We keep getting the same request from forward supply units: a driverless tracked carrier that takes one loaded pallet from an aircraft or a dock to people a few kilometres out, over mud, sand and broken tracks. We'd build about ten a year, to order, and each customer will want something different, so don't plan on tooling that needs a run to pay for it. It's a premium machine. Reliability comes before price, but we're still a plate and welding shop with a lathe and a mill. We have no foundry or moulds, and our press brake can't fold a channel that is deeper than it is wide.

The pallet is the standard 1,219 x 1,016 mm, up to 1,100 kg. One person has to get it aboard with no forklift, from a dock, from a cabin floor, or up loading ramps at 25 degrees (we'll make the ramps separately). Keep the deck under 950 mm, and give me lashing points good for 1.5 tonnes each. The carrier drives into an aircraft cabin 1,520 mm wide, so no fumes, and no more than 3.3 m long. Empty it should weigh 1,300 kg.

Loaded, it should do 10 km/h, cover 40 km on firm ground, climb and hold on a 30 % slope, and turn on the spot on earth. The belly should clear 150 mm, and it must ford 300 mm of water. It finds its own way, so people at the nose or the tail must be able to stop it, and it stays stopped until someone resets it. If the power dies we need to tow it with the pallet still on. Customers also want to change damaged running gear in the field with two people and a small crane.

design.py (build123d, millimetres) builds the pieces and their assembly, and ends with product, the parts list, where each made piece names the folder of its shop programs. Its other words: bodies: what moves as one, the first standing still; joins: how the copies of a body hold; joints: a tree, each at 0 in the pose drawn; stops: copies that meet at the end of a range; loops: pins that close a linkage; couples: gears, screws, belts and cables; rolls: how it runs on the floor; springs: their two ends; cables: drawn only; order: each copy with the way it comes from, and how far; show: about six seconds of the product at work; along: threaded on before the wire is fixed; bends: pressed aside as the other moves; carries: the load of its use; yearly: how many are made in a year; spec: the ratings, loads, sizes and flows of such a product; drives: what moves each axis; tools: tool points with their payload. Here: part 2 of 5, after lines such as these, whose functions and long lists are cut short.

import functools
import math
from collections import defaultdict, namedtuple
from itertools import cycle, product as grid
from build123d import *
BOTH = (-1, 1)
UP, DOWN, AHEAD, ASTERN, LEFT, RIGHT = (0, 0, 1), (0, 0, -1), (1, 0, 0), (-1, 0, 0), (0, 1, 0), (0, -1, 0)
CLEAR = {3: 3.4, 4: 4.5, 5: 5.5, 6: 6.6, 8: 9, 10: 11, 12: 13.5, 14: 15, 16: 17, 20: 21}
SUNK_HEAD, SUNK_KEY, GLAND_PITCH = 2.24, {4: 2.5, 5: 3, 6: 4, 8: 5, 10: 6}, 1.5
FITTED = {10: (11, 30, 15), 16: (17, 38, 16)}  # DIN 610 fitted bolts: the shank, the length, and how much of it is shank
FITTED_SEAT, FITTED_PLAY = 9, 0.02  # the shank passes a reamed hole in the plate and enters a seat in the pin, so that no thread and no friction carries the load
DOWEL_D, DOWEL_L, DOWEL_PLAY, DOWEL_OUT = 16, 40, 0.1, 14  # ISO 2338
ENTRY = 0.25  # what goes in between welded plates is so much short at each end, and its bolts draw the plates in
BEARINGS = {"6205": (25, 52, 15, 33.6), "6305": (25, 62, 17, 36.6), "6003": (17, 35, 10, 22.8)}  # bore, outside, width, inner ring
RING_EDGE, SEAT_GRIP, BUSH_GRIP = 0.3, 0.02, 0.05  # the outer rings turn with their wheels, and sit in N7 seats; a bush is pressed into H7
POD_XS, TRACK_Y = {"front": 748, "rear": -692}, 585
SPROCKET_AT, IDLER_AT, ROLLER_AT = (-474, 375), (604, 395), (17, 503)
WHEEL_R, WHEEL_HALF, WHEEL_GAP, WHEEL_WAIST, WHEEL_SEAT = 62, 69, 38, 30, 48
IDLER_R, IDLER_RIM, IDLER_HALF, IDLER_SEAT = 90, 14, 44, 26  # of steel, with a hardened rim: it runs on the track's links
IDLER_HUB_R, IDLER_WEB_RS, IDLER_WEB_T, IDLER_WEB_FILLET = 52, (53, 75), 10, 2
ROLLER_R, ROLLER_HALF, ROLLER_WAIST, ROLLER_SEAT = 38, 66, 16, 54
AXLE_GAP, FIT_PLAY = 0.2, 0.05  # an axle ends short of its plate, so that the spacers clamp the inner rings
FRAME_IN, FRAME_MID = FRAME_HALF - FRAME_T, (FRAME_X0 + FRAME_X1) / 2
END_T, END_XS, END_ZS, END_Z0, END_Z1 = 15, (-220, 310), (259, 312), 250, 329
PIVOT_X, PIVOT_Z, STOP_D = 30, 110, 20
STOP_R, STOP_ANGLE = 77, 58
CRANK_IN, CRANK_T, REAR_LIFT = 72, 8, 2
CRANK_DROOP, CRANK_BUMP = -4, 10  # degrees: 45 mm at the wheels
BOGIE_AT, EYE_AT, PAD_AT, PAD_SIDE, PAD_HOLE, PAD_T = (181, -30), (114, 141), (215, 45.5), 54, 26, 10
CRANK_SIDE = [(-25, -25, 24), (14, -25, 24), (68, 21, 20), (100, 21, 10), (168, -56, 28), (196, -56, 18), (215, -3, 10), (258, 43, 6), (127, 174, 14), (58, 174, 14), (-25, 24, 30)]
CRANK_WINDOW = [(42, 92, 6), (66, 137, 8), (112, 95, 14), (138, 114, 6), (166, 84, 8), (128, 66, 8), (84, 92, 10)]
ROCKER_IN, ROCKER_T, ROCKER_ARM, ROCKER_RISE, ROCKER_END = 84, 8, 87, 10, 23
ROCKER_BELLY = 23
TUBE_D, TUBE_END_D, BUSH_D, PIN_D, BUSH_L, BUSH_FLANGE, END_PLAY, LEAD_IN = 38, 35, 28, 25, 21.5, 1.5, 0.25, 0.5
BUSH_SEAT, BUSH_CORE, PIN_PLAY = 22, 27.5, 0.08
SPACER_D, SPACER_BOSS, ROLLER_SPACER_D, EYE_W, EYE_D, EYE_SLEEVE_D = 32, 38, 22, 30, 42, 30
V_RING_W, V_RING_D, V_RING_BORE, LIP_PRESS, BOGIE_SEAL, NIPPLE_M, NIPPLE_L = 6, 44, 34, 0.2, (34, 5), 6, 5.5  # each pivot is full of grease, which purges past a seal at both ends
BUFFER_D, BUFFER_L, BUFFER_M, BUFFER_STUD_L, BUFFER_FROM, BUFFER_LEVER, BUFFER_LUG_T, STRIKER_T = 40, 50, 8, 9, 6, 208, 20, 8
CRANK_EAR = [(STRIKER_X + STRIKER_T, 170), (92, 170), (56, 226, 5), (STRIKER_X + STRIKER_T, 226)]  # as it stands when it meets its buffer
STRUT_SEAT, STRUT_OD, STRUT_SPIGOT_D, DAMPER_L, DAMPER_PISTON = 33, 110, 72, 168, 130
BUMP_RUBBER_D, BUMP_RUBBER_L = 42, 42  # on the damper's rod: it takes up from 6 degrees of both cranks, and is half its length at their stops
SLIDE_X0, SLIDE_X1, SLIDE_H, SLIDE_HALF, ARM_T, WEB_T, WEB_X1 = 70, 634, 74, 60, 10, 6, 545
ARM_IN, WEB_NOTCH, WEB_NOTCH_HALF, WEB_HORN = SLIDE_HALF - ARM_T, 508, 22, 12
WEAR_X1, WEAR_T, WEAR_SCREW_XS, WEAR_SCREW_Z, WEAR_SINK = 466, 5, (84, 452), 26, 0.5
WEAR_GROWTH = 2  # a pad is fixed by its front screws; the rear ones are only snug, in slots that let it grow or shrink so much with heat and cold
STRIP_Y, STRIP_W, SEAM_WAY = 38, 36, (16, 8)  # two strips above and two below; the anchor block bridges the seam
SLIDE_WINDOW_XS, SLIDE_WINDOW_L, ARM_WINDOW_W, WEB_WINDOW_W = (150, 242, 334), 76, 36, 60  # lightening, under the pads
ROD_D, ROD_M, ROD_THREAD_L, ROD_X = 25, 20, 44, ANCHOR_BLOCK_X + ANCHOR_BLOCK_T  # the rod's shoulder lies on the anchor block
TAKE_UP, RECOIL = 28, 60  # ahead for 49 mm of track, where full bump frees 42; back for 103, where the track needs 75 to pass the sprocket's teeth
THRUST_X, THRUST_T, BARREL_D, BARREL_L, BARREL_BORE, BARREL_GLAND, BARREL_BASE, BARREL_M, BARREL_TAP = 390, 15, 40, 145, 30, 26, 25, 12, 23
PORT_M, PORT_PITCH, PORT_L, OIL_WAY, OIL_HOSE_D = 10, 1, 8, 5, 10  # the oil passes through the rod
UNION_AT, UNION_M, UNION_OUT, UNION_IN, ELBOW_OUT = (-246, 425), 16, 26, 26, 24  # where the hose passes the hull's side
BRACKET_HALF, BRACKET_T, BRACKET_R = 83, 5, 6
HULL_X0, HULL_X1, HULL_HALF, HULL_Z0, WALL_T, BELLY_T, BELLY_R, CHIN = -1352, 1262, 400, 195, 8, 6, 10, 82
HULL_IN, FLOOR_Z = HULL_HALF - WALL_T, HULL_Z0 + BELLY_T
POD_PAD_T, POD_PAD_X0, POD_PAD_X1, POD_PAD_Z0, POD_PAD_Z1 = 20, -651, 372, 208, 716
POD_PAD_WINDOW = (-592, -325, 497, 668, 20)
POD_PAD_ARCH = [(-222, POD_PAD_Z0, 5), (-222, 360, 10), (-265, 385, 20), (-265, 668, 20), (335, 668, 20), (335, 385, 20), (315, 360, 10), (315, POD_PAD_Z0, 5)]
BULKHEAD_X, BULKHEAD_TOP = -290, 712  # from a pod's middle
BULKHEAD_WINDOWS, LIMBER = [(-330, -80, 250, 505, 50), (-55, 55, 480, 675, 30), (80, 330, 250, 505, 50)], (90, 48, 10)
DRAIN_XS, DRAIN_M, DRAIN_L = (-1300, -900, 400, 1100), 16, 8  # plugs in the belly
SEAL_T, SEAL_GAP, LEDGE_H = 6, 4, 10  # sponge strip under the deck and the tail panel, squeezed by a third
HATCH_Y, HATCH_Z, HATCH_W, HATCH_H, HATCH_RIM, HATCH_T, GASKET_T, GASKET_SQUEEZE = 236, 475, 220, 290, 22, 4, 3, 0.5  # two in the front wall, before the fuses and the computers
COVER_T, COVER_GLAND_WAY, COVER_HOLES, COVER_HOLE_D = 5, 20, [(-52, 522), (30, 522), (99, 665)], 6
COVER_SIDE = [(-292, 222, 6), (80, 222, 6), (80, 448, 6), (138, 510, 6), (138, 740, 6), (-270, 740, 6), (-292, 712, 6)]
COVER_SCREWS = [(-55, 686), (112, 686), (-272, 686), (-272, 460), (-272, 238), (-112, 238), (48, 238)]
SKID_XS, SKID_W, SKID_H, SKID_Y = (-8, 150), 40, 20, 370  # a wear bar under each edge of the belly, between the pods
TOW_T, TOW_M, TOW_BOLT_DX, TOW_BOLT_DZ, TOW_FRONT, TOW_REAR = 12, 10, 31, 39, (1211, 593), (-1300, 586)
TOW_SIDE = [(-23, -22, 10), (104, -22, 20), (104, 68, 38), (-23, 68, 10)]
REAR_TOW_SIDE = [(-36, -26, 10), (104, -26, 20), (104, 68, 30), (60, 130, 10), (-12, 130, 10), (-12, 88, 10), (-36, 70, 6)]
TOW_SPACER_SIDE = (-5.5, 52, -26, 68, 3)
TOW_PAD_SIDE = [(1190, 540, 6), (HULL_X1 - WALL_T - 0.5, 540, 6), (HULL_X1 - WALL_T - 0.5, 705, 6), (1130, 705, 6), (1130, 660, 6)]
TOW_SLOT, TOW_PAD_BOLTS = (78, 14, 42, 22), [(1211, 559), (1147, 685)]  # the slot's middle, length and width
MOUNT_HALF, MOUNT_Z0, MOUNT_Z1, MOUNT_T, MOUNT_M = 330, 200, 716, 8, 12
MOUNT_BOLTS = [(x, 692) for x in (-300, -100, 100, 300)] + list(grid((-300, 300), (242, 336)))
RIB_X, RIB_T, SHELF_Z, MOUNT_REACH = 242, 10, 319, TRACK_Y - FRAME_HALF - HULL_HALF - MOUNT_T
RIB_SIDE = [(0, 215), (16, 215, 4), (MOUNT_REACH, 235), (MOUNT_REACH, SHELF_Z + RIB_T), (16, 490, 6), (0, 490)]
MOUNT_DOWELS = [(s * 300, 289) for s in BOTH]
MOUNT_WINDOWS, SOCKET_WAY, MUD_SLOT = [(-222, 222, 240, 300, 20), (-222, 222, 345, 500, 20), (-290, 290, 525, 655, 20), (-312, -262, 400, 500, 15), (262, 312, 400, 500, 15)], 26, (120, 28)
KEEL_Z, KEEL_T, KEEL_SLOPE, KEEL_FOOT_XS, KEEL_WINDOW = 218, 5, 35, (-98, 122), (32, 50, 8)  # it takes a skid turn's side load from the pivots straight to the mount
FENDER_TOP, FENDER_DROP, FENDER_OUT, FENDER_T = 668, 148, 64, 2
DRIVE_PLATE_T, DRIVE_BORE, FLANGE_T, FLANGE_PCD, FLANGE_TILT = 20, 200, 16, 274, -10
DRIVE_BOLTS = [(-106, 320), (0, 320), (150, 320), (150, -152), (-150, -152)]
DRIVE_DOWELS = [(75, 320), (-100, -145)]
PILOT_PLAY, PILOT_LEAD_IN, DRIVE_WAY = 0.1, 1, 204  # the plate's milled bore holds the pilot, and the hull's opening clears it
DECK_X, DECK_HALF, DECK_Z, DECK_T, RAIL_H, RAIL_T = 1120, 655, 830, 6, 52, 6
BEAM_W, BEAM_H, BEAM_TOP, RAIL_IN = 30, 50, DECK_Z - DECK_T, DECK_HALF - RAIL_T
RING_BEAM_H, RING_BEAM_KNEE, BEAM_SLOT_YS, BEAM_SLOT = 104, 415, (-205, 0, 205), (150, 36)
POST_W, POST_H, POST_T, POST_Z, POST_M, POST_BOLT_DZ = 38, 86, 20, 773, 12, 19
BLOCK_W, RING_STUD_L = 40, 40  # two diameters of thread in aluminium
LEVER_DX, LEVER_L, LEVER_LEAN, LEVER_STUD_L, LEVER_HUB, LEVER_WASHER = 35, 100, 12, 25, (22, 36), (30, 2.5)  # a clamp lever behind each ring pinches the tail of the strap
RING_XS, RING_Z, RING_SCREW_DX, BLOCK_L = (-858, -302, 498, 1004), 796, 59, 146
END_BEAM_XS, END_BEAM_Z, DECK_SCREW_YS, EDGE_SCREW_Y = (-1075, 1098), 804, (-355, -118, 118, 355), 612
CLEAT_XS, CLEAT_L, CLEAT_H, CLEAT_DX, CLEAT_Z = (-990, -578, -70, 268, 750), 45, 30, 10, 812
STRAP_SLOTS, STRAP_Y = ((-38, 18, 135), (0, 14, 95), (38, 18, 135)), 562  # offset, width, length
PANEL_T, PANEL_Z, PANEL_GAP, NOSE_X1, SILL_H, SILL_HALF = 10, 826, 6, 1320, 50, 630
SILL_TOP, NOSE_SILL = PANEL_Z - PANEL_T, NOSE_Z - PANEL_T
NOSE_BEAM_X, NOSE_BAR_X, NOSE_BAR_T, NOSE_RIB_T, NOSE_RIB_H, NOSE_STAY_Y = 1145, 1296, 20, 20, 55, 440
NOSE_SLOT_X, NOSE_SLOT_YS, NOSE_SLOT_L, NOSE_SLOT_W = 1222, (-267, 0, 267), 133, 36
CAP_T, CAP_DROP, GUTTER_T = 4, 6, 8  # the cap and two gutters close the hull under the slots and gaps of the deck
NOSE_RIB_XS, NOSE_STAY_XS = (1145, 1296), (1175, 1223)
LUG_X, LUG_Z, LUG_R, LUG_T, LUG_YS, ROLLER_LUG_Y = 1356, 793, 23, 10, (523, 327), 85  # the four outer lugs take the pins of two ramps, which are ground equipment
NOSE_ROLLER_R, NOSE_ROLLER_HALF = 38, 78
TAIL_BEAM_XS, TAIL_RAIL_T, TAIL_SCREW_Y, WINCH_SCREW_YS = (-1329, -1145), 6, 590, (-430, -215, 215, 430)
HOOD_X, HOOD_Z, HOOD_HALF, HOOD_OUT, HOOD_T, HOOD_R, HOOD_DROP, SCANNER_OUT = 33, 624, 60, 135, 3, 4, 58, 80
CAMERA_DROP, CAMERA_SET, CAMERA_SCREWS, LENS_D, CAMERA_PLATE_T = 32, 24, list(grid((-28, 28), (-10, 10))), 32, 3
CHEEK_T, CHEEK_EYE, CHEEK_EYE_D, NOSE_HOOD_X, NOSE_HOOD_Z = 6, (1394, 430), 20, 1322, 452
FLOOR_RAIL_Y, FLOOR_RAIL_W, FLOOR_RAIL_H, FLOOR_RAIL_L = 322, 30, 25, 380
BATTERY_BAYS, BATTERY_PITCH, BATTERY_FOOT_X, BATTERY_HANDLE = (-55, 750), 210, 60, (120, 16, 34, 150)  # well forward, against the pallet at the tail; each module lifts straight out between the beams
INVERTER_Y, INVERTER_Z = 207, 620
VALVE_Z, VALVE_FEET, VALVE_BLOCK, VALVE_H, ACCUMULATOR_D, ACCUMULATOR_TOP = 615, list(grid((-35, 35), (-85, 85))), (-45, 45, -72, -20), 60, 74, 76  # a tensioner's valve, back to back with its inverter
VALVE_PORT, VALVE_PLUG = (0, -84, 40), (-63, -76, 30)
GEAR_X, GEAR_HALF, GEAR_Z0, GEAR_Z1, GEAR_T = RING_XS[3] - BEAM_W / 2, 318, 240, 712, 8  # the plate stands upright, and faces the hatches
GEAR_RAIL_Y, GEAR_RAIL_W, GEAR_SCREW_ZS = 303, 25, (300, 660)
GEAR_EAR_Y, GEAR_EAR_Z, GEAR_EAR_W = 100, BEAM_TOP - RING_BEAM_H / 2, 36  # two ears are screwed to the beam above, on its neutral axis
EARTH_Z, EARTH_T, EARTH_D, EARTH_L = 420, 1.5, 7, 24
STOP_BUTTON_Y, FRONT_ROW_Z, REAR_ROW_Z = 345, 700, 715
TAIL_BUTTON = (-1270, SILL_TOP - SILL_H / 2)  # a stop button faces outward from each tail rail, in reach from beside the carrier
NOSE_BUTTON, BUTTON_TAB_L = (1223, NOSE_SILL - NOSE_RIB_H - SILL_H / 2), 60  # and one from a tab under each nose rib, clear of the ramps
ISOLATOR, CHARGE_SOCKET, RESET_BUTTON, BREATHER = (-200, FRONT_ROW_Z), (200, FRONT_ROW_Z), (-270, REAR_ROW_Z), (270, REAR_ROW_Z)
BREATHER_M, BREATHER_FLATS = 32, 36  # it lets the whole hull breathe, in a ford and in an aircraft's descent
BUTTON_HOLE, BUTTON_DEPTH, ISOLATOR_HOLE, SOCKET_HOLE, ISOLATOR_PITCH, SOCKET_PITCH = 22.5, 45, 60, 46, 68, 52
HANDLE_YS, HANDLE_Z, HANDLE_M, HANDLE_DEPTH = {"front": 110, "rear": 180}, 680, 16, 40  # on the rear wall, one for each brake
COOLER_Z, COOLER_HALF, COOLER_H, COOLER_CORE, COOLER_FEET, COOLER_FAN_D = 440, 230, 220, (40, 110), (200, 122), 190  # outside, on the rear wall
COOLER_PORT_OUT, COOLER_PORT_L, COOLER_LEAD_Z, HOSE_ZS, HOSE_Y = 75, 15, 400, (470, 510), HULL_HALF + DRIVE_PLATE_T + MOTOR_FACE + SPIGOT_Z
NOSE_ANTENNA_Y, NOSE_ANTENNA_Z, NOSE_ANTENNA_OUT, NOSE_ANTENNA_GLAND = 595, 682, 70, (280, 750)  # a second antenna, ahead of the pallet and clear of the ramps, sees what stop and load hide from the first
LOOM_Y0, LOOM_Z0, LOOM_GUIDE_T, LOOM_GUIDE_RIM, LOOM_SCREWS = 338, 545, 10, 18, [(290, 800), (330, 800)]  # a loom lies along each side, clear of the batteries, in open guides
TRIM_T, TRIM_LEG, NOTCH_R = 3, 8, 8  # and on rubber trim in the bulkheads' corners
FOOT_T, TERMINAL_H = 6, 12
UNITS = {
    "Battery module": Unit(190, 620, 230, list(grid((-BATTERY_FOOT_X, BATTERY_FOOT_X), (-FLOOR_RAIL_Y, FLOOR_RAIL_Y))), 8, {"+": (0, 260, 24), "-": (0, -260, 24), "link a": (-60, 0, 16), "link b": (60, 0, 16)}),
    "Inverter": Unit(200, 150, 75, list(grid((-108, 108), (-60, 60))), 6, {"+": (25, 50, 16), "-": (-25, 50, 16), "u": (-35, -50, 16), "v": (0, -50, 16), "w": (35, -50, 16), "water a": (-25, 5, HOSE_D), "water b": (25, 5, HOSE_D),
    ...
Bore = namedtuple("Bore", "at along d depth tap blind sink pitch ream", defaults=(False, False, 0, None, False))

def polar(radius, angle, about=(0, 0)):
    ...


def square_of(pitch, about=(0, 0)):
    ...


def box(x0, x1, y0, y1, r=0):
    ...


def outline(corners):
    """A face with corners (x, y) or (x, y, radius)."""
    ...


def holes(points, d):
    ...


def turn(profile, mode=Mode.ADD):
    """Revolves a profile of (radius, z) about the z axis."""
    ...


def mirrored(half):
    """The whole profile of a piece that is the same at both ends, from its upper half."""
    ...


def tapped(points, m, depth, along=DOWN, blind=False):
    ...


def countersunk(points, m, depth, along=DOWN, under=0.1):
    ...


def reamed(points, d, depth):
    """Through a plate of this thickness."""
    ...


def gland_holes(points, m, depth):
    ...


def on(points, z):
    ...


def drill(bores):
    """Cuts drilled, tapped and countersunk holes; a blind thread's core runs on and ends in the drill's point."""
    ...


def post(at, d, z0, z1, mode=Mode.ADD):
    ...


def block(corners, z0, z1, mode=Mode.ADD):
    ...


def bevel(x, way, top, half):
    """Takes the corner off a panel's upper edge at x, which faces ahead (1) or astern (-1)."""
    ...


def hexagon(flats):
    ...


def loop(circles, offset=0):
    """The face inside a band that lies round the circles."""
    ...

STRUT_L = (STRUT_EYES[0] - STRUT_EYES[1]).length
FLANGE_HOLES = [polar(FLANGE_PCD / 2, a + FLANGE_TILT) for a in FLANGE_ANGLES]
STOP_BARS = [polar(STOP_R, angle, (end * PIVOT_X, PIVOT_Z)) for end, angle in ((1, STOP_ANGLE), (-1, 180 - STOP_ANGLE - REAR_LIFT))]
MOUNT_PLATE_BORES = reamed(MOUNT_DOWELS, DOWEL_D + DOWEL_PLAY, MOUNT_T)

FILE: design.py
def make_mount_plate():
    with BuildPart() as part:
        with BuildSketch():
            add(outline(box(-MOUNT_HALF, MOUNT_HALF, MOUNT_Z0, MOUNT_Z1, 10)))
            add([outline(box(*window)) for window in MOUNT_WINDOWS], mode=Mode.SUBTRACT)  # lightening, and a way for the tensioner's hose
            holes(MOUNT_BOLTS, CLEAR[MOUNT_M])
            holes(grid([s * (END_XS[1] - END_XS[0]) / 2 for s in BOTH], END_ZS), SOCKET_WAY)  # a way in for the socket
        extrude(amount=MOUNT_T)
        drill(MOUNT_PLATE_BORES)
    return part.part


def make_keel():
    """Drawn from its upper edge, x as in the pod."""
    cos, sin = polar(1, KEEL_SLOPE)
    length, half = (MOUNT_REACH - KEEL_T * cos) / sin, RIB_X - RIB_T / 2 - ENTRY
    with BuildPart() as part:
        with BuildSketch():
            add(outline([(FRAME_MID - half, 0), (FRAME_MID - half, -15, 10), *[(x, -length) for x in KEEL_FOOT_XS], (FRAME_MID + half, -15, 10), (FRAME_MID + half, 0)]))
            with Locations(*[(x, (z - KEEL_Z) / cos) for x, z in STOP_BARS]):
                RectangleRounded(*KEEL_WINDOW, mode=Mode.SUBTRACT)  # a way in for the socket, and out for mud
        extrude(amount=KEEL_T)
    return part.part


def make_mount_rib():
    with BuildPart() as part:
        block(RIB_SIDE, 0, RIB_T)
    return part.part


def make_mount_shelf():
    with BuildPart() as part:
        with BuildSketch():
            add(outline(box(RIB_T / 2 - RIB_X, RIB_X - RIB_T / 2, 0, MOUNT_REACH)))
            with Locations(*[(s * RIB_X / 2, MOUNT_REACH / 2) for s in BOTH]):
                SlotOverall(*MUD_SLOT, mode=Mode.SUBTRACT)  # mud drains
        extrude(amount=RIB_T)
    return part.part


def make_fender():
    with BuildPart() as part:
        block(box(-MOUNT_HALF + 2, MOUNT_HALF - 2, -round(math.hypot(FENDER_DROP, FENDER_OUT)), 0, 2), 0, FENDER_T)
    return part.part


def make_fender_cheek():
    with BuildPart() as part:
        block([(0, FENDER_TOP - FENDER_DROP), (FENDER_OUT, FENDER_TOP - FENDER_DROP, 2), (FENDER_OUT / 16, FENDER_TOP - FENDER_DROP / 16), (0, FENDER_TOP - FENDER_DROP / 16)], 0, FENDER_T)
    return part.part


# ---------------------------------------------------------------- suspension and wheels

CRANK_BORES = reamed([EYE_AT], FITTED[10][0], CRANK_T)
ROCKER_BORES = reamed([(0, 0)] + [(arm * ROCKER_ARM, ROCKER_RISE) for arm in BOTH], FITTED[16][0], ROCKER_T)


def make_crank_plate():
    with BuildPart() as part:
        with BuildSketch():
            add(outline(CRANK_SIDE))
            add(Rot(0, 0, -BUFFER_FROM) * outline(CRANK_EAR))
            add(outline(CRANK_WINDOW), mode=Mode.SUBTRACT)
            holes([(0, 0), BOGIE_AT], TUBE_END_D + 0.3)
            SlotArc(Edge.make_circle(STOP_R, start_angle=STOP_ANGLE - CRANK_BUMP + 0.4, end_angle=STOP_ANGLE - CRANK_DROOP - 0.4), STOP_D + 1, mode=Mode.SUBTRACT)  # travel stop
        extrude(amount=CRANK_T)
        drill(CRANK_BORES)
    return part.part


def make_crank_pad():
    with BuildPart() as part:
        with BuildSketch():
            RectangleRounded(PAD_SIDE, PAD_SIDE, 6)
            RectangleRounded(PAD_HOLE, PAD_HOLE, 4, mode=Mode.SUBTRACT)
        extrude(amount=PAD_T)
    return part.part


def make_striker():
    with BuildPart() as part:
        with BuildSketch():
            RectangleRounded(BUFFER_D, BUFFER_D, 8)
        extrude(amount=STRIKER_T)
    return part.part


def make_buffer():
    with BuildPart() as part:
        turn(shank(BUFFER_M, BUFFER_STUD_L) + [(BUFFER_M / 2, 0), (BUFFER_D / 2, 0), (BUFFER_D / 2, BUFFER_L, 4), (0, BUFFER_L)])
    return part.part


def make_rocker():
    with BuildPart() as part:
        with BuildSketch():
            add(loop([(-ROCKER_ARM, ROCKER_RISE, ROCKER_END), (ROCKER_ARM, ROCKER_RISE, ROCKER_END), (0, 0, ROCKER_BELLY)]))
        extrude(amount=ROCKER_T)
        drill(ROCKER_BORES)
    return part.part


# Turned pieces: each is a profile of (radius, z) outside, a profile inside, the thread in its ends, and the seat there for a fitted bolt's shank.
Round = namedtuple("Round", "outside inside tap seat", defaults=((), None, None))


def pin(d, half, m, collar=None, fitted=True):
    """A pin with a tapped hole in each end, and perhaps a collar (diameter, half length) in the middle."""
    ends = [(d / 2 - LEAD_IN, half), (d / 2, half - LEAD_IN)]
    return Round(mirrored(ends + ([(d / 2, collar[1]), (collar[0] / 2, collar[1])] if collar else [])), tap=(m, FITTED[m][1] - 5), seat=FITTED[m][0] if fitted else None)


def sleeve(d, bore, length):
    return Round(mirrored([(d / 2 - 0.3, length / 2), (d / 2, length / 2 - 0.3)]), mirrored([(bore / 2, length / 2)]))


def bush_bore(half):
    return mirrored([(BUSH_D / 2 + LEAD_IN, half), (BUSH_D / 2, half - LEAD_IN), (BUSH_D / 2, half - BUSH_SEAT), (BUSH_CORE / 2, half - BUSH_SEAT)])


def tube(half):
    return Round(mirrored([(TUBE_END_D / 2 - LEAD_IN, half), (TUBE_END_D / 2, half - LEAD_IN), (TUBE_END_D / 2, CRANK_IN), (TUBE_D / 2, CRANK_IN)]), bush_bore(half))


def seats(bearing, seat, half, through):
    """The bore of a wheel: a bearing seat with a lead-in at each end."""
    r = (BEARINGS[bearing][1] - SEAT_GRIP) / 2
    return [(r + 1, half), (r, half - 1), (r, seat), (through / 2, seat)]


def spacer_length(inner, seat, bearing):
    return inner - seat - BEARINGS[bearing][2]


BRACKET_IN, SPACER_HALF = BRACKET_HALF - BRACKET_T, spacer_length(ROCKER_IN, WHEEL_SEAT, "6205") / 2
PIVOT_TUBE_HALF, BOGIE_TUBE_HALF = FRAME_IN - ENTRY - BUSH_FLANGE - END_PLAY, ROCKER_IN - BUSH_FLANGE - END_PLAY
ROUND = {
    "Road wheel": Round(mirrored([(WHEEL_R - 2, WHEEL_HALF), (WHEEL_R, WHEEL_HALF - 2), (WHEEL_R, WHEEL_GAP + 2), (WHEEL_R - 2, WHEEL_GAP), (WHEEL_WAIST + 8, WHEEL_GAP - 5), (WHEEL_WAIST, WHEEL_GAP - 13)]),
                        mirrored([(51, WHEEL_HALF), (48, WHEEL_HALF - 3), (36, WHEEL_HALF - 3), (34, WHEEL_HALF - 6)] + seats("6205", WHEEL_SEAT, WHEEL_HALF - 6, 44))),
    "Idler": Round(mirrored([(38, IDLER_HALF), (40, IDLER_HALF - 2), (IDLER_HUB_R, IDLER_RIM), (IDLER_R - 3, IDLER_RIM), (IDLER_R, IDLER_RIM - 3)]), mirrored(seats("6305", IDLER_SEAT, IDLER_HALF, 50))),
    "Top roller": Round(mirrored([(ROLLER_R - 2, ROLLER_HALF), (ROLLER_R, ROLLER_HALF - 2), (ROLLER_R, WHEEL_GAP + 2), (ROLLER_R - 2, WHEEL_GAP), (ROLLER_WAIST + 3, WHEEL_GAP - 2), (ROLLER_WAIST, WHEEL_GAP - 5)]),
                        mirrored(seats("6003", ROLLER_SEAT, ROLLER_HALF, 30) + [(15, ROLLER_SEAT - 2), (11.5, ROLLER_SEAT - 2)])),
    "Wheel axle": pin(25, ROCKER_IN - AXLE_GAP, 16, (30, WHEEL_SEAT)),
    "Idler axle": pin(25, ARM_IN - ENTRY - AXLE_GAP, 16, (32, IDLER_SEAT)),
    "Roller axle": pin(17, BRACKET_IN - ENTRY - AXLE_GAP, 10, (20, ROLLER_SEAT), fitted=False),
    "Wheel spacer": Round([(SPACER_BOSS / 2 - 0.5, SPACER_HALF), (SPACER_BOSS / 2, SPACER_HALF - 0.5), (SPACER_BOSS / 2, 5 - SPACER_HALF), (SPACER_D / 2, 2 - SPACER_HALF), (SPACER_D / 2, -SPACER_HALF)], mirrored([(12.6, SPACER_HALF)])),
    "Idler spacer": sleeve(SPACER_D, 25.2, spacer_length(ARM_IN - ENTRY, IDLER_SEAT, "6305")),
    "Roller spacer": sleeve(ROLLER_SPACER_D, 17.2, spacer_length(BRACKET_IN - ENTRY, ROLLER_SEAT, "6003")),
    "Pivot tube": tube(PIVOT_TUBE_HALF),
    "Bogie tube": tube(BOGIE_TUBE_HALF),
    "Pivot pin": pin(PIN_D - PIN_PLAY, FRAME_IN - ENTRY, 16),
    "Bogie pin": pin(PIN_D - PIN_PLAY, ROCKER_IN, 16),
    "Stop bar": pin(STOP_D, FRAME_IN - ENTRY, 10),
    "Eye pin": pin(PIN_D - PIN_PLAY, CRANK_IN - ENTRY, 10),
    "Eye sleeve": sleeve(EYE_SLEEVE_D, PIN_D + 0.2, CRANK_IN - ENTRY - EYE_W / 2 - END_PLAY),
    "Nose roller": Round(mirrored([(NOSE_ROLLER_R - 2, NOSE_ROLLER_HALF), (NOSE_ROLLER_R, NOSE_ROLLER_HALF - 2)]), bush_bore(NOSE_ROLLER_HALF)),
    "Nose pin": pin(PIN_D - PIN_PLAY, ROLLER_LUG_Y - LUG_T / 2 - ENTRY, 16),
}


def make_round(name):
    outside, inside, tap, seat = ROUND[name]
    top, foot = outside[0][1], outside[-1][1]
    with BuildPart() as part:
        turn(outside + (inside[::-1] if inside else [(0, foot), (0, top)]))
        if tap:
            drill(tapped([(0, 0, top)], *tap, DOWN, blind=True) + tapped([(0, 0, foot)], *tap, UP, blind=True))
        if seat:
            drill([Bore((0, 0, top), DOWN, seat, FITTED_SEAT), Bore((0, 0, foot), UP, seat, FITTED_SEAT)])
    return part.part


TUBE_BORES = tapped([(0, TUBE_D / 2, 0)], NIPPLE_M, (TUBE_D - BUSH_D) / 2 + 1, RIGHT)  # for the grease nipple


def make_tube(name):
    with BuildPart() as part:
        add(make_round(name))
        drill(TUBE_BORES)
    return part.part


def make_v_ring():
    """Drawn from the face that its lip runs on."""
    bore, heel = V_RING_BORE / 2, -2.6
    with BuildPart() as part:
        turn([(bore, -V_RING_W), (20, -V_RING_W), (21.5, -3), (19, heel), (V_RING_D / 2, LIP_PRESS), (V_RING_D / 2 - 1.2, LIP_PRESS), (bore, heel)])
    return part.part


def make_idler():
    inner, outer = IDLER_WEB_RS
    with BuildPart() as part:
        add(make_round("Idler"))
        for s in BOTH:
            turn([(inner, s * IDLER_WEB_T / 2, IDLER_WEB_FILLET), (outer, s * IDLER_WEB_T / 2, IDLER_WEB_FILLET), (outer, s * IDLER_RIM), (inner, s * IDLER_RIM)], Mode.SUBTRACT)
    return part.part


STRUT_END = [(0, 16), (14, 16), (14, STRUT_SEAT - 8), (STRUT_OD / 2, STRUT_SEAT - 5), (STRUT_OD / 2, STRUT_SEAT), (STRUT_SPIGOT_D / 2, STRUT_SEAT), (STRUT_SPIGOT_D / 2, STRUT_SEAT + 8)]


def make_strut_body():
    with BuildPart() as part:
        turn(STRUT_END + [(22, STRUT_SEAT + 8), (22, DAMPER_L, 3), (8, DAMPER_L), (8, DAMPER_L - 10), (18, DAMPER_L - 10), (18, 55), (0, 55)])
        strut_eye()
    return part.part


def make_strut_rod():
    with BuildPart() as part:
        piston = STRUT_L - DAMPER_PISTON
        turn(STRUT_END + [(8 - FIT_PLAY, STRUT_SEAT + 8), (8 - FIT_PLAY, piston), (18 - FIT_PLAY, piston), (18 - FIT_PLAY, piston + 12), (0, piston + 12)])
        strut_eye()
    return part.part


def strut_eye():
    Cylinder(EYE_D / 2, EYE_W, rotation=(90, 0, 0))
    Cylinder(PIN_D / 2, EYE_W, rotation=(90, 0, 0), mode=Mode.SUBTRACT)


def make_bump_rubber():
    with BuildPart() as part:
        bore = 8 - FIT_PLAY - 0.2  # it grips the rod
        turn([(bore, 0), (BUMP_RUBBER_D / 2, 0), (BUMP_RUBBER_D / 2, BUMP_RUBBER_L / 2, 20), (14, BUMP_RUBBER_L, 3), (bore, BUMP_RUBBER_L)])
    return part.part


def make_coil(coil, length):
    with BuildPart() as part:
        turn(box(coil.outside / 2 - coil.wire, coil.outside / 2, 0, length))
    return part.part


# ---------------------------------------------------------------- idler slide, drawn from the height of the idler's axle

SIDE_WEAR_SLOTS, SIDE_WEAR_HOLES = ([(x, s * WEAR_SCREW_Z) for s in BOTH] for x in WEAR_SCREW_XS)
FLAT_WEAR_SLOTS, FLAT_WEAR_HOLES = ([(x, 0)] for x in WEAR_SCREW_XS)
SIDE_WEAR_SCREWS, FLAT_WEAR_SCREWS = SIDE_WEAR_SLOTS + SIDE_WEAR_HOLES, FLAT_WEAR_SLOTS + FLAT_WEAR_HOLES
SLIDE_ARM_BORES = tapped(on(SIDE_WEAR_SCREWS, ARM_T), 5, ARM_T) + reamed([(IDLER_AT[0], 0)], FITTED[16][0], ARM_T)
SLIDE_WEB_BORES = tapped(on(grid(WEAR_SCREW_XS, (-STRIP_Y, STRIP_Y)), WEB_T), 5, WEB_T)
SIDE_WEAR_BORES = countersunk(on(SIDE_WEAR_HOLES, WEAR_T), 5, WEAR_T, under=WEAR_SINK)
FLAT_WEAR_BORES = countersunk(on(FLAT_WEAR_HOLES, WEAR_T), 5, WEAR_T, under=WEAR_SINK)
WEAR_SLOT_CHAMFER = (SUNK_HEAD * 5 - CLEAR[5]) / 2 + WEAR_SINK


def slide_windows(width):
    with Locations(*[(x, 0) for x in SLIDE_WINDOW_XS]):
        RectangleRounded(SLIDE_WINDOW_L, width, 10, mode=Mode.SUBTRACT)


def make_slide_arm():
    with BuildPart() as part:
        with BuildSketch():
            add(outline(box(SLIDE_X0, SLIDE_X1, -SLIDE_H / 2, SLIDE_H / 2, 2)))
            slide_windows(ARM_WINDOW_W)
        extrude(amount=ARM_T)
        drill(SLIDE_ARM_BORES)
    return part.part


def make_slide_web():
    with BuildPart() as part:
        with BuildSketch():
            add(outline(mirrored([(SLIDE_X0, ARM_IN), (WEB_X1, ARM_IN), (WEB_X1, ARM_IN - WEB_HORN, 3), (WEB_NOTCH, WEB_NOTCH_HALF, 16)])))
            slide_windows(WEB_WINDOW_W)
        extrude(amount=WEB_T)
        drill(SLIDE_WEB_BORES)
    return part.part


def make_thrust_plate():
    with BuildPart() as part:
        with BuildSketch():
            RectangleRounded(2 * ARM_IN, SLIDE_H - 2 * WEB_T, 2)
            holes([(0, 0)], CLEAR[BARREL_M])
        extrude(amount=THRUST_T)
    return part.part


def wear_pad(half, slots, bores):
    with BuildPart() as part:
        with BuildSketch():
            add(outline(box(SLIDE_X0, WEAR_X1, -half, half, 2)))
            with Locations(*slots):
                SlotCenterToCenter(2 * WEAR_GROWTH, CLEAR[5], mode=Mode.SUBTRACT)
        extrude(amount=WEAR_T)
        chamfer(part.faces().sort_by(Axis.Z)[-1].inner_wires().edges(), WEAR_SLOT_CHAMFER)
        drill(bores)
    return part.part


def make_side_wear_pad():
    return wear_pad(SLIDE_H / 2 - 1.5, SIDE_WEAR_SLOTS, SIDE_WEAR_BORES)


def make_flat_wear_pad():
    return wear_pad(STRIP_W / 2, FLAT_WEAR_SLOTS, FLAT_WEAR_BORES)


def make_tension_rod():
    """Drawn from its shoulder. Its tip meets the barrel's floor at full recoil, and its collar the gland at full take-up."""
    tip, collar = THRUST_X - BARREL_BASE - RECOIL - ROD_X, THRUST_X - BARREL_L + BARREL_GLAND + TAKE_UP - ROD_X
    end, r = -ROD_THREAD_L, BARREL_BORE / 2 - 0.5
    with BuildPart() as part:
        turn([(PORT_M / 2, end), (ROD_M / 2 - 1, end), (ROD_M / 2, end + 1), (ROD_M / 2, 0), (ROD_D / 2, 0), (ROD_D / 2, collar), (r, collar), (r, tip), (OIL_WAY / 2, tip),
              (OIL_WAY / 2, end + PORT_L + 3), (PORT_M / 2, end + PORT_L + 3)])
    return part.part


def make_tension_barrel():
    """Drawn from its base."""
    gland, bore = ROD_D / 2 + FIT_PLAY, BARREL_BORE / 2
    with BuildPart() as part:
        turn([(0, -BARREL_TAP), (BARREL_M / 2, -BARREL_TAP), (BARREL_M / 2, 0), (BARREL_D / 2, 0, 1), (BARREL_D / 2, -BARREL_L, 2), (gland, -BARREL_L),
              (gland, BARREL_GLAND - BARREL_L), (bore, BARREL_GLAND - BARREL_L), (bore, -BARREL_BASE), (0, -BARREL_BASE)])
    return part.part


ELBOW_L = ROD_X - ROD_THREAD_L - UNION_AT[0]


def make_hose_elbow():
    """Drawn from the rod's end, its hose toward x. The capped coupling on top fills and drains the cylinder."""
    with BuildPart() as part:
        block(hexagon(14), 0, 8)
        turn(shank(PORT_M, PORT_L) + [(PORT_M / 2, 8), (6, 8), (6, ELBOW_L + 12), (8, ELBOW_L + 12), (8, ELBOW_L + 26, 2), (0, ELBOW_L + 26)])
        block(box(-8, 8, -8, 8, 2), ELBOW_L - 9, ELBOW_L + 9)
        with Locations(Pos(ELBOW_OUT / 2, 0, ELBOW_L) * Rot(0, 90, 0)):
            Cylinder(OIL_HOSE_D / 2, ELBOW_OUT)
        post([(0, 0)], OIL_WAY, -PORT_L, ELBOW_L + OIL_WAY / 2 + 1, Mode.SUBTRACT)
        with Locations(Pos(ELBOW_OUT / 2, 0, ELBOW_L) * Rot(0, 90, 0)):
            Cylinder(OIL_WAY / 2 - 0.5, ELBOW_OUT, mode=Mode.SUBTRACT)
    return part.part


def make_hose_union():
    with BuildPart() as part:
        block(hexagon(22), 0, 8)
        post([(0, 0)], UNION_M, -WALL_T, 0)
        post([(0, 0)], OIL_HOSE_D, -UNION_IN, UNION_OUT)
        post([(0, 0)], OIL_WAY, -UNION_IN, UNION_OUT, Mode.SUBTRACT)
    return part.part


def make_tension_valve():
    """Drawn from the bulkhead, y up: the block with its accumulator, its solenoid on one side and its pressure switch on the other. The oil ways are left out"""
    (left, _, foot, top), (xs, ys), r = VALVE_BLOCK, zip(*VALVE_FEET), ACCUMULATOR_D / 2
    middle, (plug_x, _, plug_z) = (foot + top) / 2, VALVE_PLUG
    with BuildPart() as part:
        with BuildSketch():
            RectangleRounded(2 * max(xs) + 20, 2 * max(ys) + 16, 5)
            holes(VALVE_FEET, CLEAR[6])
        extrude(amount=FOOT_T)
        block(box(*VALVE_BLOCK, 3), FOOT_T, VALVE_H)
        revolve(Pos(0, 0, FOOT_T + r + 1) * outline([(0, top), (14, top), (14, top + 8), (r, top + 8, 24), (r, ACCUMULATOR_TOP, 24), (0, ACCUMULATOR_TOP)]), Axis((0, 0, FOOT_T + r + 1), LEFT))
        for x, d in ((plug_x, 36), (-plug_x, 22)):
            with Locations(Pos(x, middle, plug_z) * Rot(0, 90, 0)):
                Cylinder(d / 2, 2 * (left - plug_x))
        for x, y, z in (VALVE_PORT, VALVE_PLUG):
            with Locations(Pos(x, y, z) * Rot(-90, 0, 0)):
                Cylinder(OIL_HOSE_D / 2, middle - y, align=(Align.CENTER, Align.CENTER, Align.MIN))
    return part.part


# ---------------------------------------------------------------- hull: sides are drawn with x ahead and y up, walls with x to the left and y up

POD_BOLTS = [(FRAME_MID + x, z) for x, z in MOUNT_BOLTS] + [(SPROCKET_AT[0] + x, SPROCKET_AT[1] + z) for x, z in DRIVE_BOLTS + FLANGE_HOLES]  # tapped through side and pad in one, so that a bolt's sealant shuts the outer skin
POD_DOWELS = [(FRAME_MID + x, z) for x, z in MOUNT_DOWELS] + [(SPROCKET_AT[0] + x, SPROCKET_AT[1] + z) for x, z in DRIVE_DOWELS]  # reamed from one jig after welding: they line a pod up with its sprocket, and carry the track's pull
DECK_WELL, TAIL_WELL = ((a + BEAM_W / 2, b - BEAM_W / 2) for a, b in (END_BEAM_XS, TAIL_BEAM_XS))  # the hull's two openings on top, each with its seal
TOW_HOLES = list(grid((0, TOW_BOLT_DX), (0, TOW_BOLT_DZ)))
FRONT_TOW_BOLTS = [(TOW_FRONT[0] + x, TOW_FRONT[1] + z) for x, z in TOW_HOLES]
REAR_TOW_BOLTS = [(TOW_REAR[0] - x, TOW_REAR[1] + z) for x, z in TOW_HOLES]
NOTCH_PLAY = 0.15


def sensor_glands(z, x=0):
    """Where a scanner's and a camera's cable pass the wall behind a hood at this height."""
    return [(x, z + 10), (x, z - CAMERA_DROP)]


def at_each_pod(points):
    return [(pod + x, z) for pod in POD_XS.values() for x, z in points]


SIDE_GLANDS = sensor_glands(HOOD_Z, HOOD_X)

HULL_SIDE_BORES = (tapped(on(COVER_SCREWS, WALL_T), 6, WALL_T) + gland_holes(SIDE_GLANDS + [TAIL_BUTTON, NOSE_BUTTON], 12, WALL_T) + gland_holes(at_each_pod([UNION_AT]), UNION_M, WALL_T)
                   + tapped(on(at_each_pod(POD_BOLTS), WALL_T), MOUNT_M, WALL_T) + tapped(on(REAR_TOW_BOLTS, WALL_T), TOW_M, WALL_T) + reamed(at_each_pod(POD_DOWELS), DOWEL_D, WALL_T))


def make_hull_side():
    with BuildPart() as part:
        with BuildSketch():
            add(outline([(HULL_X0, HULL_Z0), (HULL_X1 - CHIN, HULL_Z0, BELLY_R + BELLY_T), (HULL_X1, HULL_Z0 + CHIN), (HULL_X1, NOSE_SILL), (DECK_X, NOSE_SILL), (DECK_X, BEAM_TOP), (-DECK_X, BEAM_TOP), (-DECK_X, SILL_TOP), (HULL_X0, SILL_TOP)]))
            for xs, z in ((RING_XS, BEAM_TOP - RING_BEAM_H), (END_BEAM_XS, BEAM_TOP - BEAM_H), (TAIL_BEAM_XS, SILL_TOP - SILL_H), ([NOSE_BEAM_X], NOSE_SILL - SILL_H)):
                with Locations(*[(x, z) for x in xs]):
                    Rectangle(BEAM_W + 2 * NOTCH_PLAY, 2 * RING_BEAM_H, align=(Align.CENTER, Align.MIN), mode=Mode.SUBTRACT)
            add([outline(box(*well, top - SEAL_GAP, top)) for well, top in ((DECK_WELL, BEAM_TOP), (TAIL_WELL, SILL_TOP))], mode=Mode.SUBTRACT)
            holes(at_each_pod([SPROCKET_AT]), DRIVE_WAY)
            holes(FRONT_TOW_BOLTS, CLEAR[TOW_M])
            holes(TOW_PAD_BOLTS, CLEAR[8])
        extrude(amount=WALL_T)
        drill(HULL_SIDE_BORES)
    return part.part


BELLY_BORES = [Bore((x, FLOOR_Z, 0), RIGHT, DRAIN_M, BELLY_T, True, pitch=GLAND_PITCH) for x in DRAIN_XS]


def make_belly():
    with BuildPart() as part:
        knee, rise, slope = HULL_X1 - CHIN, BELLY_T * math.tan(math.radians(22.5)), BELLY_T * math.sqrt(0.5)
        section = [(HULL_X0, HULL_Z0), (knee, HULL_Z0, BELLY_R + BELLY_T), (HULL_X1, HULL_Z0 + CHIN), (HULL_X1 - slope, HULL_Z0 + CHIN + slope), (knee - rise, FLOOR_Z, BELLY_R), (HULL_X0, FLOOR_Z)]
        extrude(outline(section), amount=HULL_IN, both=True)
        drill(BELLY_BORES)
    return part.part


ISOLATOR_SCREWS, SOCKET_SCREWS = square_of(ISOLATOR_PITCH, ISOLATOR), square_of(SOCKET_PITCH, CHARGE_SOCKET)
HATCH_SCREWS = [(i * (HATCH_W + HATCH_RIM) / 2, k * (HATCH_H + HATCH_RIM) / 6) for i, k in grid((-1, 0, 1), (-3, -1, 1, 3)) if i or abs(k) == 3]
HANDLES = [(s * y, HANDLE_Z) for y in HANDLE_YS.values() for s in BOTH]
COOLER_SCREWS = [(i * COOLER_FEET[0], k * COOLER_FEET[1]) for i, k in grid(BOTH, BOTH)]
HOSE_GLANDS, COOLER_GLAND = list(grid((-HOSE_Y, HOSE_Y), HOSE_ZS)), (HOSE_Y, COOLER_LEAD_Z)
FRONT_WALL_BORES = (gland_holes(sensor_glands(NOSE_HOOD_Z) + [NOSE_ANTENNA_GLAND], 12, WALL_T) + tapped(on(ISOLATOR_SCREWS + SOCKET_SCREWS, WALL_T), 5, WALL_T)
                    + tapped([(s * HATCH_Y + x, HATCH_Z + y, WALL_T) for s in BOTH for x, y in HATCH_SCREWS], 6, WALL_T))
REAR_WALL_BORES = (gland_holes(sensor_glands(HOOD_Z), 12, WALL_T) + gland_holes(HANDLES + [COOLER_GLAND], HANDLE_M, WALL_T) + gland_holes(HOSE_GLANDS, 20, WALL_T)
                   + gland_holes([BREATHER], BREATHER_M, WALL_T) + tapped([(x, COOLER_Z + y, WALL_T) for x, y in COOLER_SCREWS], 6, WALL_T))


def make_front_wall():
    with BuildPart() as part:
        with BuildSketch():
            add(outline(box(-HULL_IN, HULL_IN, HULL_Z0 + CHIN + BELLY_T * math.sqrt(0.5), NOSE_SILL - CAP_DROP)))
            with Locations(*[(s * HATCH_Y, HATCH_Z) for s in BOTH]):
                RectangleRounded(HATCH_W, HATCH_H, 20, mode=Mode.SUBTRACT)
            holes([(s * STOP_BUTTON_Y, FRONT_ROW_Z) for s in BOTH], BUTTON_HOLE)
            holes([ISOLATOR], ISOLATOR_HOLE)
            holes([CHARGE_SOCKET], SOCKET_HOLE)
        extrude(amount=WALL_T)
        drill(FRONT_WALL_BORES)
    return part.part


def make_rear_wall():
    with BuildPart() as part:
        with BuildSketch():
            add(outline(box(-HULL_IN, HULL_IN, FLOOR_Z, SILL_TOP)))
            holes([RESET_BUTTON], BUTTON_HOLE)
        extrude(amount=WALL_T)
        drill(REAR_WALL_BORES)
    return part.part


def hatch_plate():
    RectangleRounded(HATCH_W + 2 * HATCH_RIM, HATCH_H + 2 * HATCH_RIM, HATCH_RIM / 2)
    holes(HATCH_SCREWS, CLEAR[6])


def make_hatch():
    with BuildPart() as part:
        with BuildSketch() as sketch:
            hatch_plate()
        extrude(sketch.sketch, amount=HATCH_T)
    return part.part


def make_hatch_gasket():
    with BuildPart() as part:
        with BuildSketch() as sketch:
            hatch_plate()
            RectangleRounded(HATCH_W, HATCH_H, 20, mode=Mode.SUBTRACT)
        extrude(sketch.sketch, amount=GASKET_T)
    return part.part


def make_well_seal(well):
    """It lies on the hull's sides, and on a ledge at each end."""
    with BuildPart() as part:
        block(box(*well, -HULL_HALF, HULL_HALF), 0, SEAL_T)
        block(box(well[0] + WALL_T, well[1] - WALL_T, -HULL_IN, HULL_IN), 0, SEAL_T, Mode.SUBTRACT)
    return part.part


POD_PAD_BORES = (tapped(on(POD_BOLTS, POD_PAD_T), MOUNT_M, POD_PAD_T) + tapped(on([(x - POD_XS["rear"], z) for x, z in REAR_TOW_BOLTS], POD_PAD_T), TOW_M, POD_PAD_T)
                 + reamed(POD_DOWELS, DOWEL_D, POD_PAD_T))


def make_pod_pad():
    rear_foot, front_foot, front_top, rear_top = box(POD_PAD_X0, POD_PAD_X1, POD_PAD_Z0, POD_PAD_Z1, 5)
    with BuildPart() as part:
        with BuildSketch():
            add(outline([rear_foot, *POD_PAD_ARCH, front_foot, front_top, rear_top]))
            add(outline(box(*POD_PAD_WINDOW)), mode=Mode.SUBTRACT)
            holes([SPROCKET_AT], DRIVE_WAY)
            holes([(COVER_SCREWS[1][0] - POD_XS["front"], COVER_SCREWS[1][1])], CLEAR[8])  # room for the tip of a bolt of the side cover
        extrude(amount=POD_PAD_T)
        drill(POD_PAD_BORES)
    return part.part


TOW_PAD_BORES = tapped(on(FRONT_TOW_BOLTS, POD_PAD_T), TOW_M, POD_PAD_T) + tapped(on(TOW_PAD_BOLTS, POD_PAD_T), 8, POD_PAD_T)


def make_tow_pad():
    with BuildPart() as part:
        block(TOW_PAD_SIDE, 0, POD_PAD_T)
        drill(TOW_PAD_BORES)
    return part.part


def make_tow_eye():
    with BuildPart() as part:
        with BuildSketch():
            add(outline(TOW_SIDE))
            holes(TOW_HOLES, CLEAR[TOW_M])
            with Locations(TOW_SLOT[:2]):
                SlotOverall(*TOW_SLOT[2:], rotation=90, mode=Mode.SUBTRACT)
        extrude(amount=TOW_T)
    return part.part


def make_rear_tow_eye():
    with BuildPart() as part:
        with BuildSketch():
            add(outline(REAR_TOW_SIDE))
            holes(TOW_HOLES, CLEAR[TOW_M])
            with Locations(TOW_SLOT[:2]):
                SlotOverall(*TOW_SLOT[2:], rotation=90, mode=Mode.SUBTRACT)
        extrude(amount=TOW_T)
    return part.part


def make_tow_spacer():
    with BuildPart() as part:
        with BuildSketch():
            add(outline(box(*TOW_SPACER_SIDE)))
            holes(TOW_HOLES[2:], CLEAR[TOW_M])
            with Locations(*[(-10, z) for _, z in TOW_HOLES[:2]]):
                SlotCenterToCenter(20, CLEAR[TOW_M] + 1, mode=Mode.SUBTRACT)
        extrude(amount=DRIVE_PLATE_T)
    return part.part


BULKHEAD_HALF = HULL_IN - POD_PAD_T
BULKHEAD_BORES = tapped([(s * INVERTER_Y + x, z + y, WALL_T) for s in BOTH for z, feet in ((INVERTER_Z, UNITS["Inverter"].feet), (VALVE_Z, VALVE_FEET)) for x, y in feet], 6, WALL_T)
NOTCH_Y, NOTCH_Z = LOOM_Y0 - TRIM_T, LOOM_Z0 - TRIM_T


def make_bulkhead():
    side = [(BULKHEAD_HALF, FLOOR_Z), (BULKHEAD_HALF, NOTCH_Z), (NOTCH_Y, NOTCH_Z, NOTCH_R), (NOTCH_Y, BULKHEAD_TOP, 2)]  # the looms are laid into its open corners
    with BuildPart() as part:
        with BuildSketch():
            add(outline(side + [(-y, *rest) for y, *rest in reversed(side)]))
            add([outline(box(*window)) for window in BULKHEAD_WINDOWS], mode=Mode.SUBTRACT)
            with Locations((0, FLOOR_Z)):
                RectangleRounded(*LIMBER, mode=Mode.SUBTRACT)  # for the brakes' release cables
        extrude(amount=WALL_T)
        drill(BULKHEAD_BORES)
    return part.part


def make_edge_trim():
    """A rubber channel over the edge of a bulkhead's corner."""
    end, top, back, foot = BULKHEAD_HALF - 1, BULKHEAD_TOP - 2, NOTCH_Y - TRIM_LEG, NOTCH_Z - TRIM_LEG
    with BuildPart() as part:
        block([(end, LOOM_Z0), (LOOM_Y0, LOOM_Z0, NOTCH_R - TRIM_T), (LOOM_Y0, top), (back, top), (back, foot, NOTCH_R + TRIM_LEG), (end, foot)], -TRIM_T, WALL_T + TRIM_T)
        block([(end, NOTCH_Z), (NOTCH_Y, NOTCH_Z, NOTCH_R), (NOTCH_Y, top), (back, top), (back, foot), (end, foot)], 0, WALL_T, Mode.SUBTRACT)
    return part.part


BATTERY_RAIL_BORES = tapped([(k * BATTERY_PITCH / 2 + s * BATTERY_FOOT_X, 0, FLOOR_RAIL_H) for k, s in grid(BOTH, BOTH)], 8, 16, blind=True)
GEAR_RAIL_BORES = tapped([(0, 0, z) for z in GEAR_SCREW_ZS], 8, 16, AHEAD, blind=True) + tapped([(GEAR_RAIL_W, 0, EARTH_Z)], 6, 16, ASTERN, blind=True)


def make_battery_rail():
    with BuildPart() as part:
        block(box(-FLOOR_RAIL_L / 2, FLOOR_RAIL_L / 2, -FLOOR_RAIL_W / 2, FLOOR_RAIL_W / 2), 0, FLOOR_RAIL_H)
        drill(BATTERY_RAIL_BORES)
    return part.part


def make_gear_rail():
    with BuildPart() as part:
        block(box(0, GEAR_RAIL_W, -GEAR_RAIL_W / 2, GEAR_RAIL_W / 2), FLOOR_Z, GEAR_Z1)
        drill(GEAR_RAIL_BORES)
    return part.part


def make_side_cover():
    with BuildPart() as part:
        with BuildSketch():
            add(outline(COVER_SIDE))
            holes(COVER_SCREWS, CLEAR[6])
            holes(SIDE_GLANDS, COVER_GLAND_WAY)
            holes(COVER_HOLES, COVER_HOLE_D)
        extrude(amount=COVER_T)
    return part.part


# ---------------------------------------------------------------- deck: bars are drawn with their top at z = 0

POST_Y, BLOCK_HALF = HULL_IN - POST_W / 2, (BLOCK_L - BEAM_W) / 4
BLOCK_X = BEAM_W / 2 + BLOCK_HALF
GUIDE_SCREWS = [(s * y, z - BEAM_TOP) for s in BOTH for y, z in LOOM_SCREWS]
DECK_BEAM_BORES = (tapped([(y, 0, BEAM_W / 2) for y in DECK_SCREW_YS], 8, 18, RIGHT, blind=True) + tapped(on(GUIDE_SCREWS, 0), 6, 14, UP, blind=True)
                   + tapped([(s * GEAR_EAR_Y, GEAR_EAR_Z - BEAM_TOP, 0) for s in BOTH], 8, 16, UP, blind=True)
                   + [Bore((s * POST_Y, POST_Z + k * POST_BOLT_DZ - BEAM_TOP, BEAM_W), DOWN, CLEAR[POST_M], BEAM_W) for s, k in grid(BOTH, BOTH)]
                   + [b for s in BOTH for b in tapped([(s * RAIL_IN, RING_Z - BEAM_TOP, BEAM_W / 2)], 16, RING_STUD_L, (-s, 0, 0), blind=True)])
BEAM_POST_BORES = tapped([(0, -POST_BOLT_DZ, POST_T)], POST_M, POST_T) + [Bore((0, POST_BOLT_DZ, POST_T), DOWN, CLEAR[POST_M], POST_T)]
CROSS_BEAM_BORES = tapped([(-BEAM_W / 2, *p) for p in GUIDE_SCREWS], 6, 14, AHEAD, blind=True)
END_BEAM_BORES = tapped([(0, y, 0) for y in DECK_SCREW_YS + (-EDGE_SCREW_Y, EDGE_SCREW_Y)], 8, 18, blind=True) + [b for s in BOTH for b in tapped([(0, s * RAIL_IN, END_BEAM_Z - BEAM_TOP)], 10, 22, (0, -s, 0), blind=True)]
RING_BLOCK_BORES = tapped([(x - BLOCK_X, BLOCK_W / 2, RING_Z - BEAM_TOP) for x in (LEVER_DX, RING_SCREW_DX)], 10, BLOCK_W, RIGHT)
CLEAT_BORES = tapped([(s * CLEAT_DX, BEAM_W / 2, CLEAT_Z - BEAM_TOP) for s in BOTH], 8, BEAM_W, RIGHT) + tapped([(0, 0, 0)], 6, CLEAT_H)
NOSE_RIB_X0 = NOSE_BEAM_X - BEAM_W / 2
NOSE_RIB_BORES = tapped([(x, 0, 0) for x in NOSE_RIB_XS], 8, 18, blind=True)
NOSE_STAY_BORES = tapped([(x, 0, 0) for x in NOSE_STAY_XS], 8, 18, blind=True)
NOSE_BEAM_BORES, NOSE_BAR_BORES = (tapped([(x, 0, 0)], 8, 18, blind=True) for x in (0, NOSE_BAR_T / 2))
TAIL_BEAM_BORES = tapped([(0, s * TAIL_SCREW_Y, 0) for s in BOTH], 8, 18, blind=True) + tapped([(0, y, 0) for y in WINCH_SCREW_YS], 10, 24, blind=True)

# Sawn bars: x from, x to, y from, y to, height, holes
BARS = {
    "End beam": (-BEAM_W / 2, BEAM_W / 2, -RAIL_IN, RAIL_IN, BEAM_H, END_BEAM_BORES),
    "Cross beam": (-BEAM_W / 2, BEAM_W / 2, -HULL_IN, HULL_IN, BEAM_H, CROSS_BEAM_BORES),
    "Ring block": (-BLOCK_HALF, BLOCK_HALF, -BLOCK_W / 2, BLOCK_W / 2, BEAM_H, RING_BLOCK_BORES),
    "Deck cleat": (-CLEAT_L / 2, CLEAT_L / 2, -BEAM_W / 2, BEAM_W / 2, CLEAT_H, CLEAT_BORES),
    "Nose beam": (-BEAM_W / 2, BEAM_W / 2, -SILL_HALF, SILL_HALF, SILL_H, NOSE_BEAM_BORES),
    "Nose bar": (0, NOSE_BAR_T, -SILL_HALF, SILL_HALF, SILL_H, NOSE_BAR_BORES),
    "Nose rib": (NOSE_RIB_X0, NOSE_BAR_X + NOSE_BAR_T, -NOSE_RIB_T / 2, NOSE_RIB_T / 2, NOSE_RIB_H, NOSE_RIB_BORES),
    "Nose stay": (NOSE_RIB_X0 + BEAM_W, NOSE_BAR_X, -NOSE_RIB_T / 2, NOSE_RIB_T / 2, SILL_H, NOSE_STAY_BORES),
    "Button tab": (NOSE_BUTTON[0] - BUTTON_TAB_L / 2, NOSE_BUTTON[0] + BUTTON_TAB_L / 2, -TAIL_RAIL_T / 2, TAIL_RAIL_T / 2, SILL_H, [Bore((NOSE_BUTTON[0], TAIL_RAIL_T / 2, -SILL_H / 2), RIGHT, BUTTON_HOLE, TAIL_RAIL_T)]),
    "Tail beam": (-BEAM_W / 2, BEAM_W / 2, -SILL_HALF, SILL_HALF, SILL_H, TAIL_BEAM_BORES),
    "Tail rail": (HULL_X0, -DECK_X - 2, -TAIL_RAIL_T / 2, TAIL_RAIL_T / 2, SILL_H, [Bore((TAIL_BUTTON[0], TAIL_RAIL_T / 2, TAIL_BUTTON[1] - SILL_TOP), RIGHT, BUTTON_HOLE, TAIL_RAIL_T)]),
    "Skid": (*SKID_XS, -SKID_W / 2, SKID_W / 2, SKID_H, []),
    "Seal ledge": (-WALL_T / 2, WALL_T / 2, -HULL_IN, HULL_IN, LEDGE_H, []),
}


def make_bar(name):
    *plan, height, bores = BARS[name]
    with BuildPart() as part:
        block(box(*plan), -height, 0)
        if bores:
            drill(bores)
    return part.part


def make_deck_beam():
    """Drawn as seen from astern, x to the left and y up."""
    relief = [(HULL_IN - 16, 0), (HULL_IN - 6, -SEAL_GAP, 10), (HULL_HALF + 6, -SEAL_GAP, 10), (HULL_HALF + 16, 0)]  # for the deck's seal
    half = relief + [(RAIL_IN, 0), (RAIL_IN, -BEAM_H), (RING_BEAM_KNEE, -RING_BEAM_H)]
    with BuildPart() as part:
        with BuildSketch():
            add(outline(half + [(-y, *rest) for y, *rest in reversed(half)]))
            with Locations(*[(y, -RING_BEAM_H / 2) for y in BEAM_SLOT_YS]):
                SlotOverall(*BEAM_SLOT, mode=Mode.SUBTRACT)
        extrude(amount=BEAM_W)
        drill(DECK_BEAM_BORES)
    return part.part


def make_beam_post():
    """Its partner is the same piece upside down, so that each post's bolt ends in the other's thread."""
    with BuildPart() as part:
        block(box(-POST_W / 2, POST_W / 2, -POST_H / 2, POST_H / 2), 0, POST_T)
        drill(BEAM_POST_BORES)
    return part.part


CLEAT_Y = RAIL_IN - BEAM_W / 2
DECK_SCREWS = list(grid(RING_XS + END_BEAM_XS, DECK_SCREW_YS)) + list(grid(END_BEAM_XS, (-EDGE_SCREW_Y, EDGE_SCREW_Y)))
CLEAT_SCREWS = list(grid(CLEAT_XS, (-CLEAT_Y, CLEAT_Y)))
DECK_BORES = countersunk(on(DECK_SCREWS, DECK_T), 8, DECK_T) + countersunk(on(CLEAT_SCREWS, DECK_T), 6, DECK_T)


def make_deck_plate():
    with BuildPart() as part:
        with BuildSketch():
            RectangleRounded(2 * DECK_X, 2 * DECK_HALF, 3)
            for offset, width, length in STRAP_SLOTS:
                with Locations(*[(x + offset, s * STRAP_Y) for x in RING_XS for s in BOTH]):
                    RectangleRounded(width, length, 3, mode=Mode.SUBTRACT)
        extrude(amount=DECK_T)
        bevel(DECK_X, 1, DECK_T, DECK_HALF)
        drill(DECK_BORES)
    return part.part


RAIL_SCREWS = [(x + s * RING_SCREW_DX, RING_Z) for x in RING_XS for s in BOTH] + [(x, END_BEAM_Z) for x in END_BEAM_XS]
RAIL_CLEAT_SCREWS = [(x + s * CLEAT_DX, CLEAT_Z) for x in CLEAT_XS for s in BOTH]


def make_deck_rail():
    with BuildPart() as part:
        with BuildSketch():
            add(outline(box(-DECK_X, DECK_X, BEAM_TOP - RAIL_H, BEAM_TOP, 2)))
            holes([(x, RING_Z) for x in RING_XS], CLEAR[16])
            holes(RAIL_SCREWS, CLEAR[10])
            holes(RAIL_CLEAT_SCREWS, CLEAR[8])
        extrude(amount=RAIL_T)
    return part.part


NOSE_RIB_Y = SILL_HALF + NOSE_RIB_T / 2
NOSE_SCREWS = list(grid(NOSE_RIB_XS, (-NOSE_RIB_Y, NOSE_RIB_Y))) + list(grid(NOSE_STAY_XS, (-NOSE_STAY_Y, NOSE_STAY_Y))) + [(NOSE_BEAM_X, 0), (NOSE_BAR_X + NOSE_BAR_T / 2, 0)]
NOSE_PANEL_BORES = countersunk(on(NOSE_SCREWS, PANEL_T), 8, PANEL_T)


def make_nose_panel():
    with BuildPart() as part:
        with BuildSketch():
            add(outline(box(DECK_X + PANEL_GAP, NOSE_X1, -DECK_HALF, DECK_HALF, 3)))
            with Locations(*[(NOSE_SLOT_X, y) for y in NOSE_SLOT_YS]):
                RectangleRounded(NOSE_SLOT_L, NOSE_SLOT_W, 8, mode=Mode.SUBTRACT)
        extrude(amount=PANEL_T)
        bevel(DECK_X + PANEL_GAP, -1, PANEL_T, DECK_HALF)
        bevel(NOSE_X1, 1, PANEL_T, DECK_HALF)
        drill(NOSE_PANEL_BORES)
    return part.part


def make_cap(x0, x1, t):
    with BuildPart() as part:
        block(box(x0, x1, -HULL_IN, HULL_IN), 0, t)
    return part.part


def make_hull_cap():
    return make_cap(NOSE_BEAM_X + BEAM_W / 2, HULL_X1 - WALL_T, CAP_T)
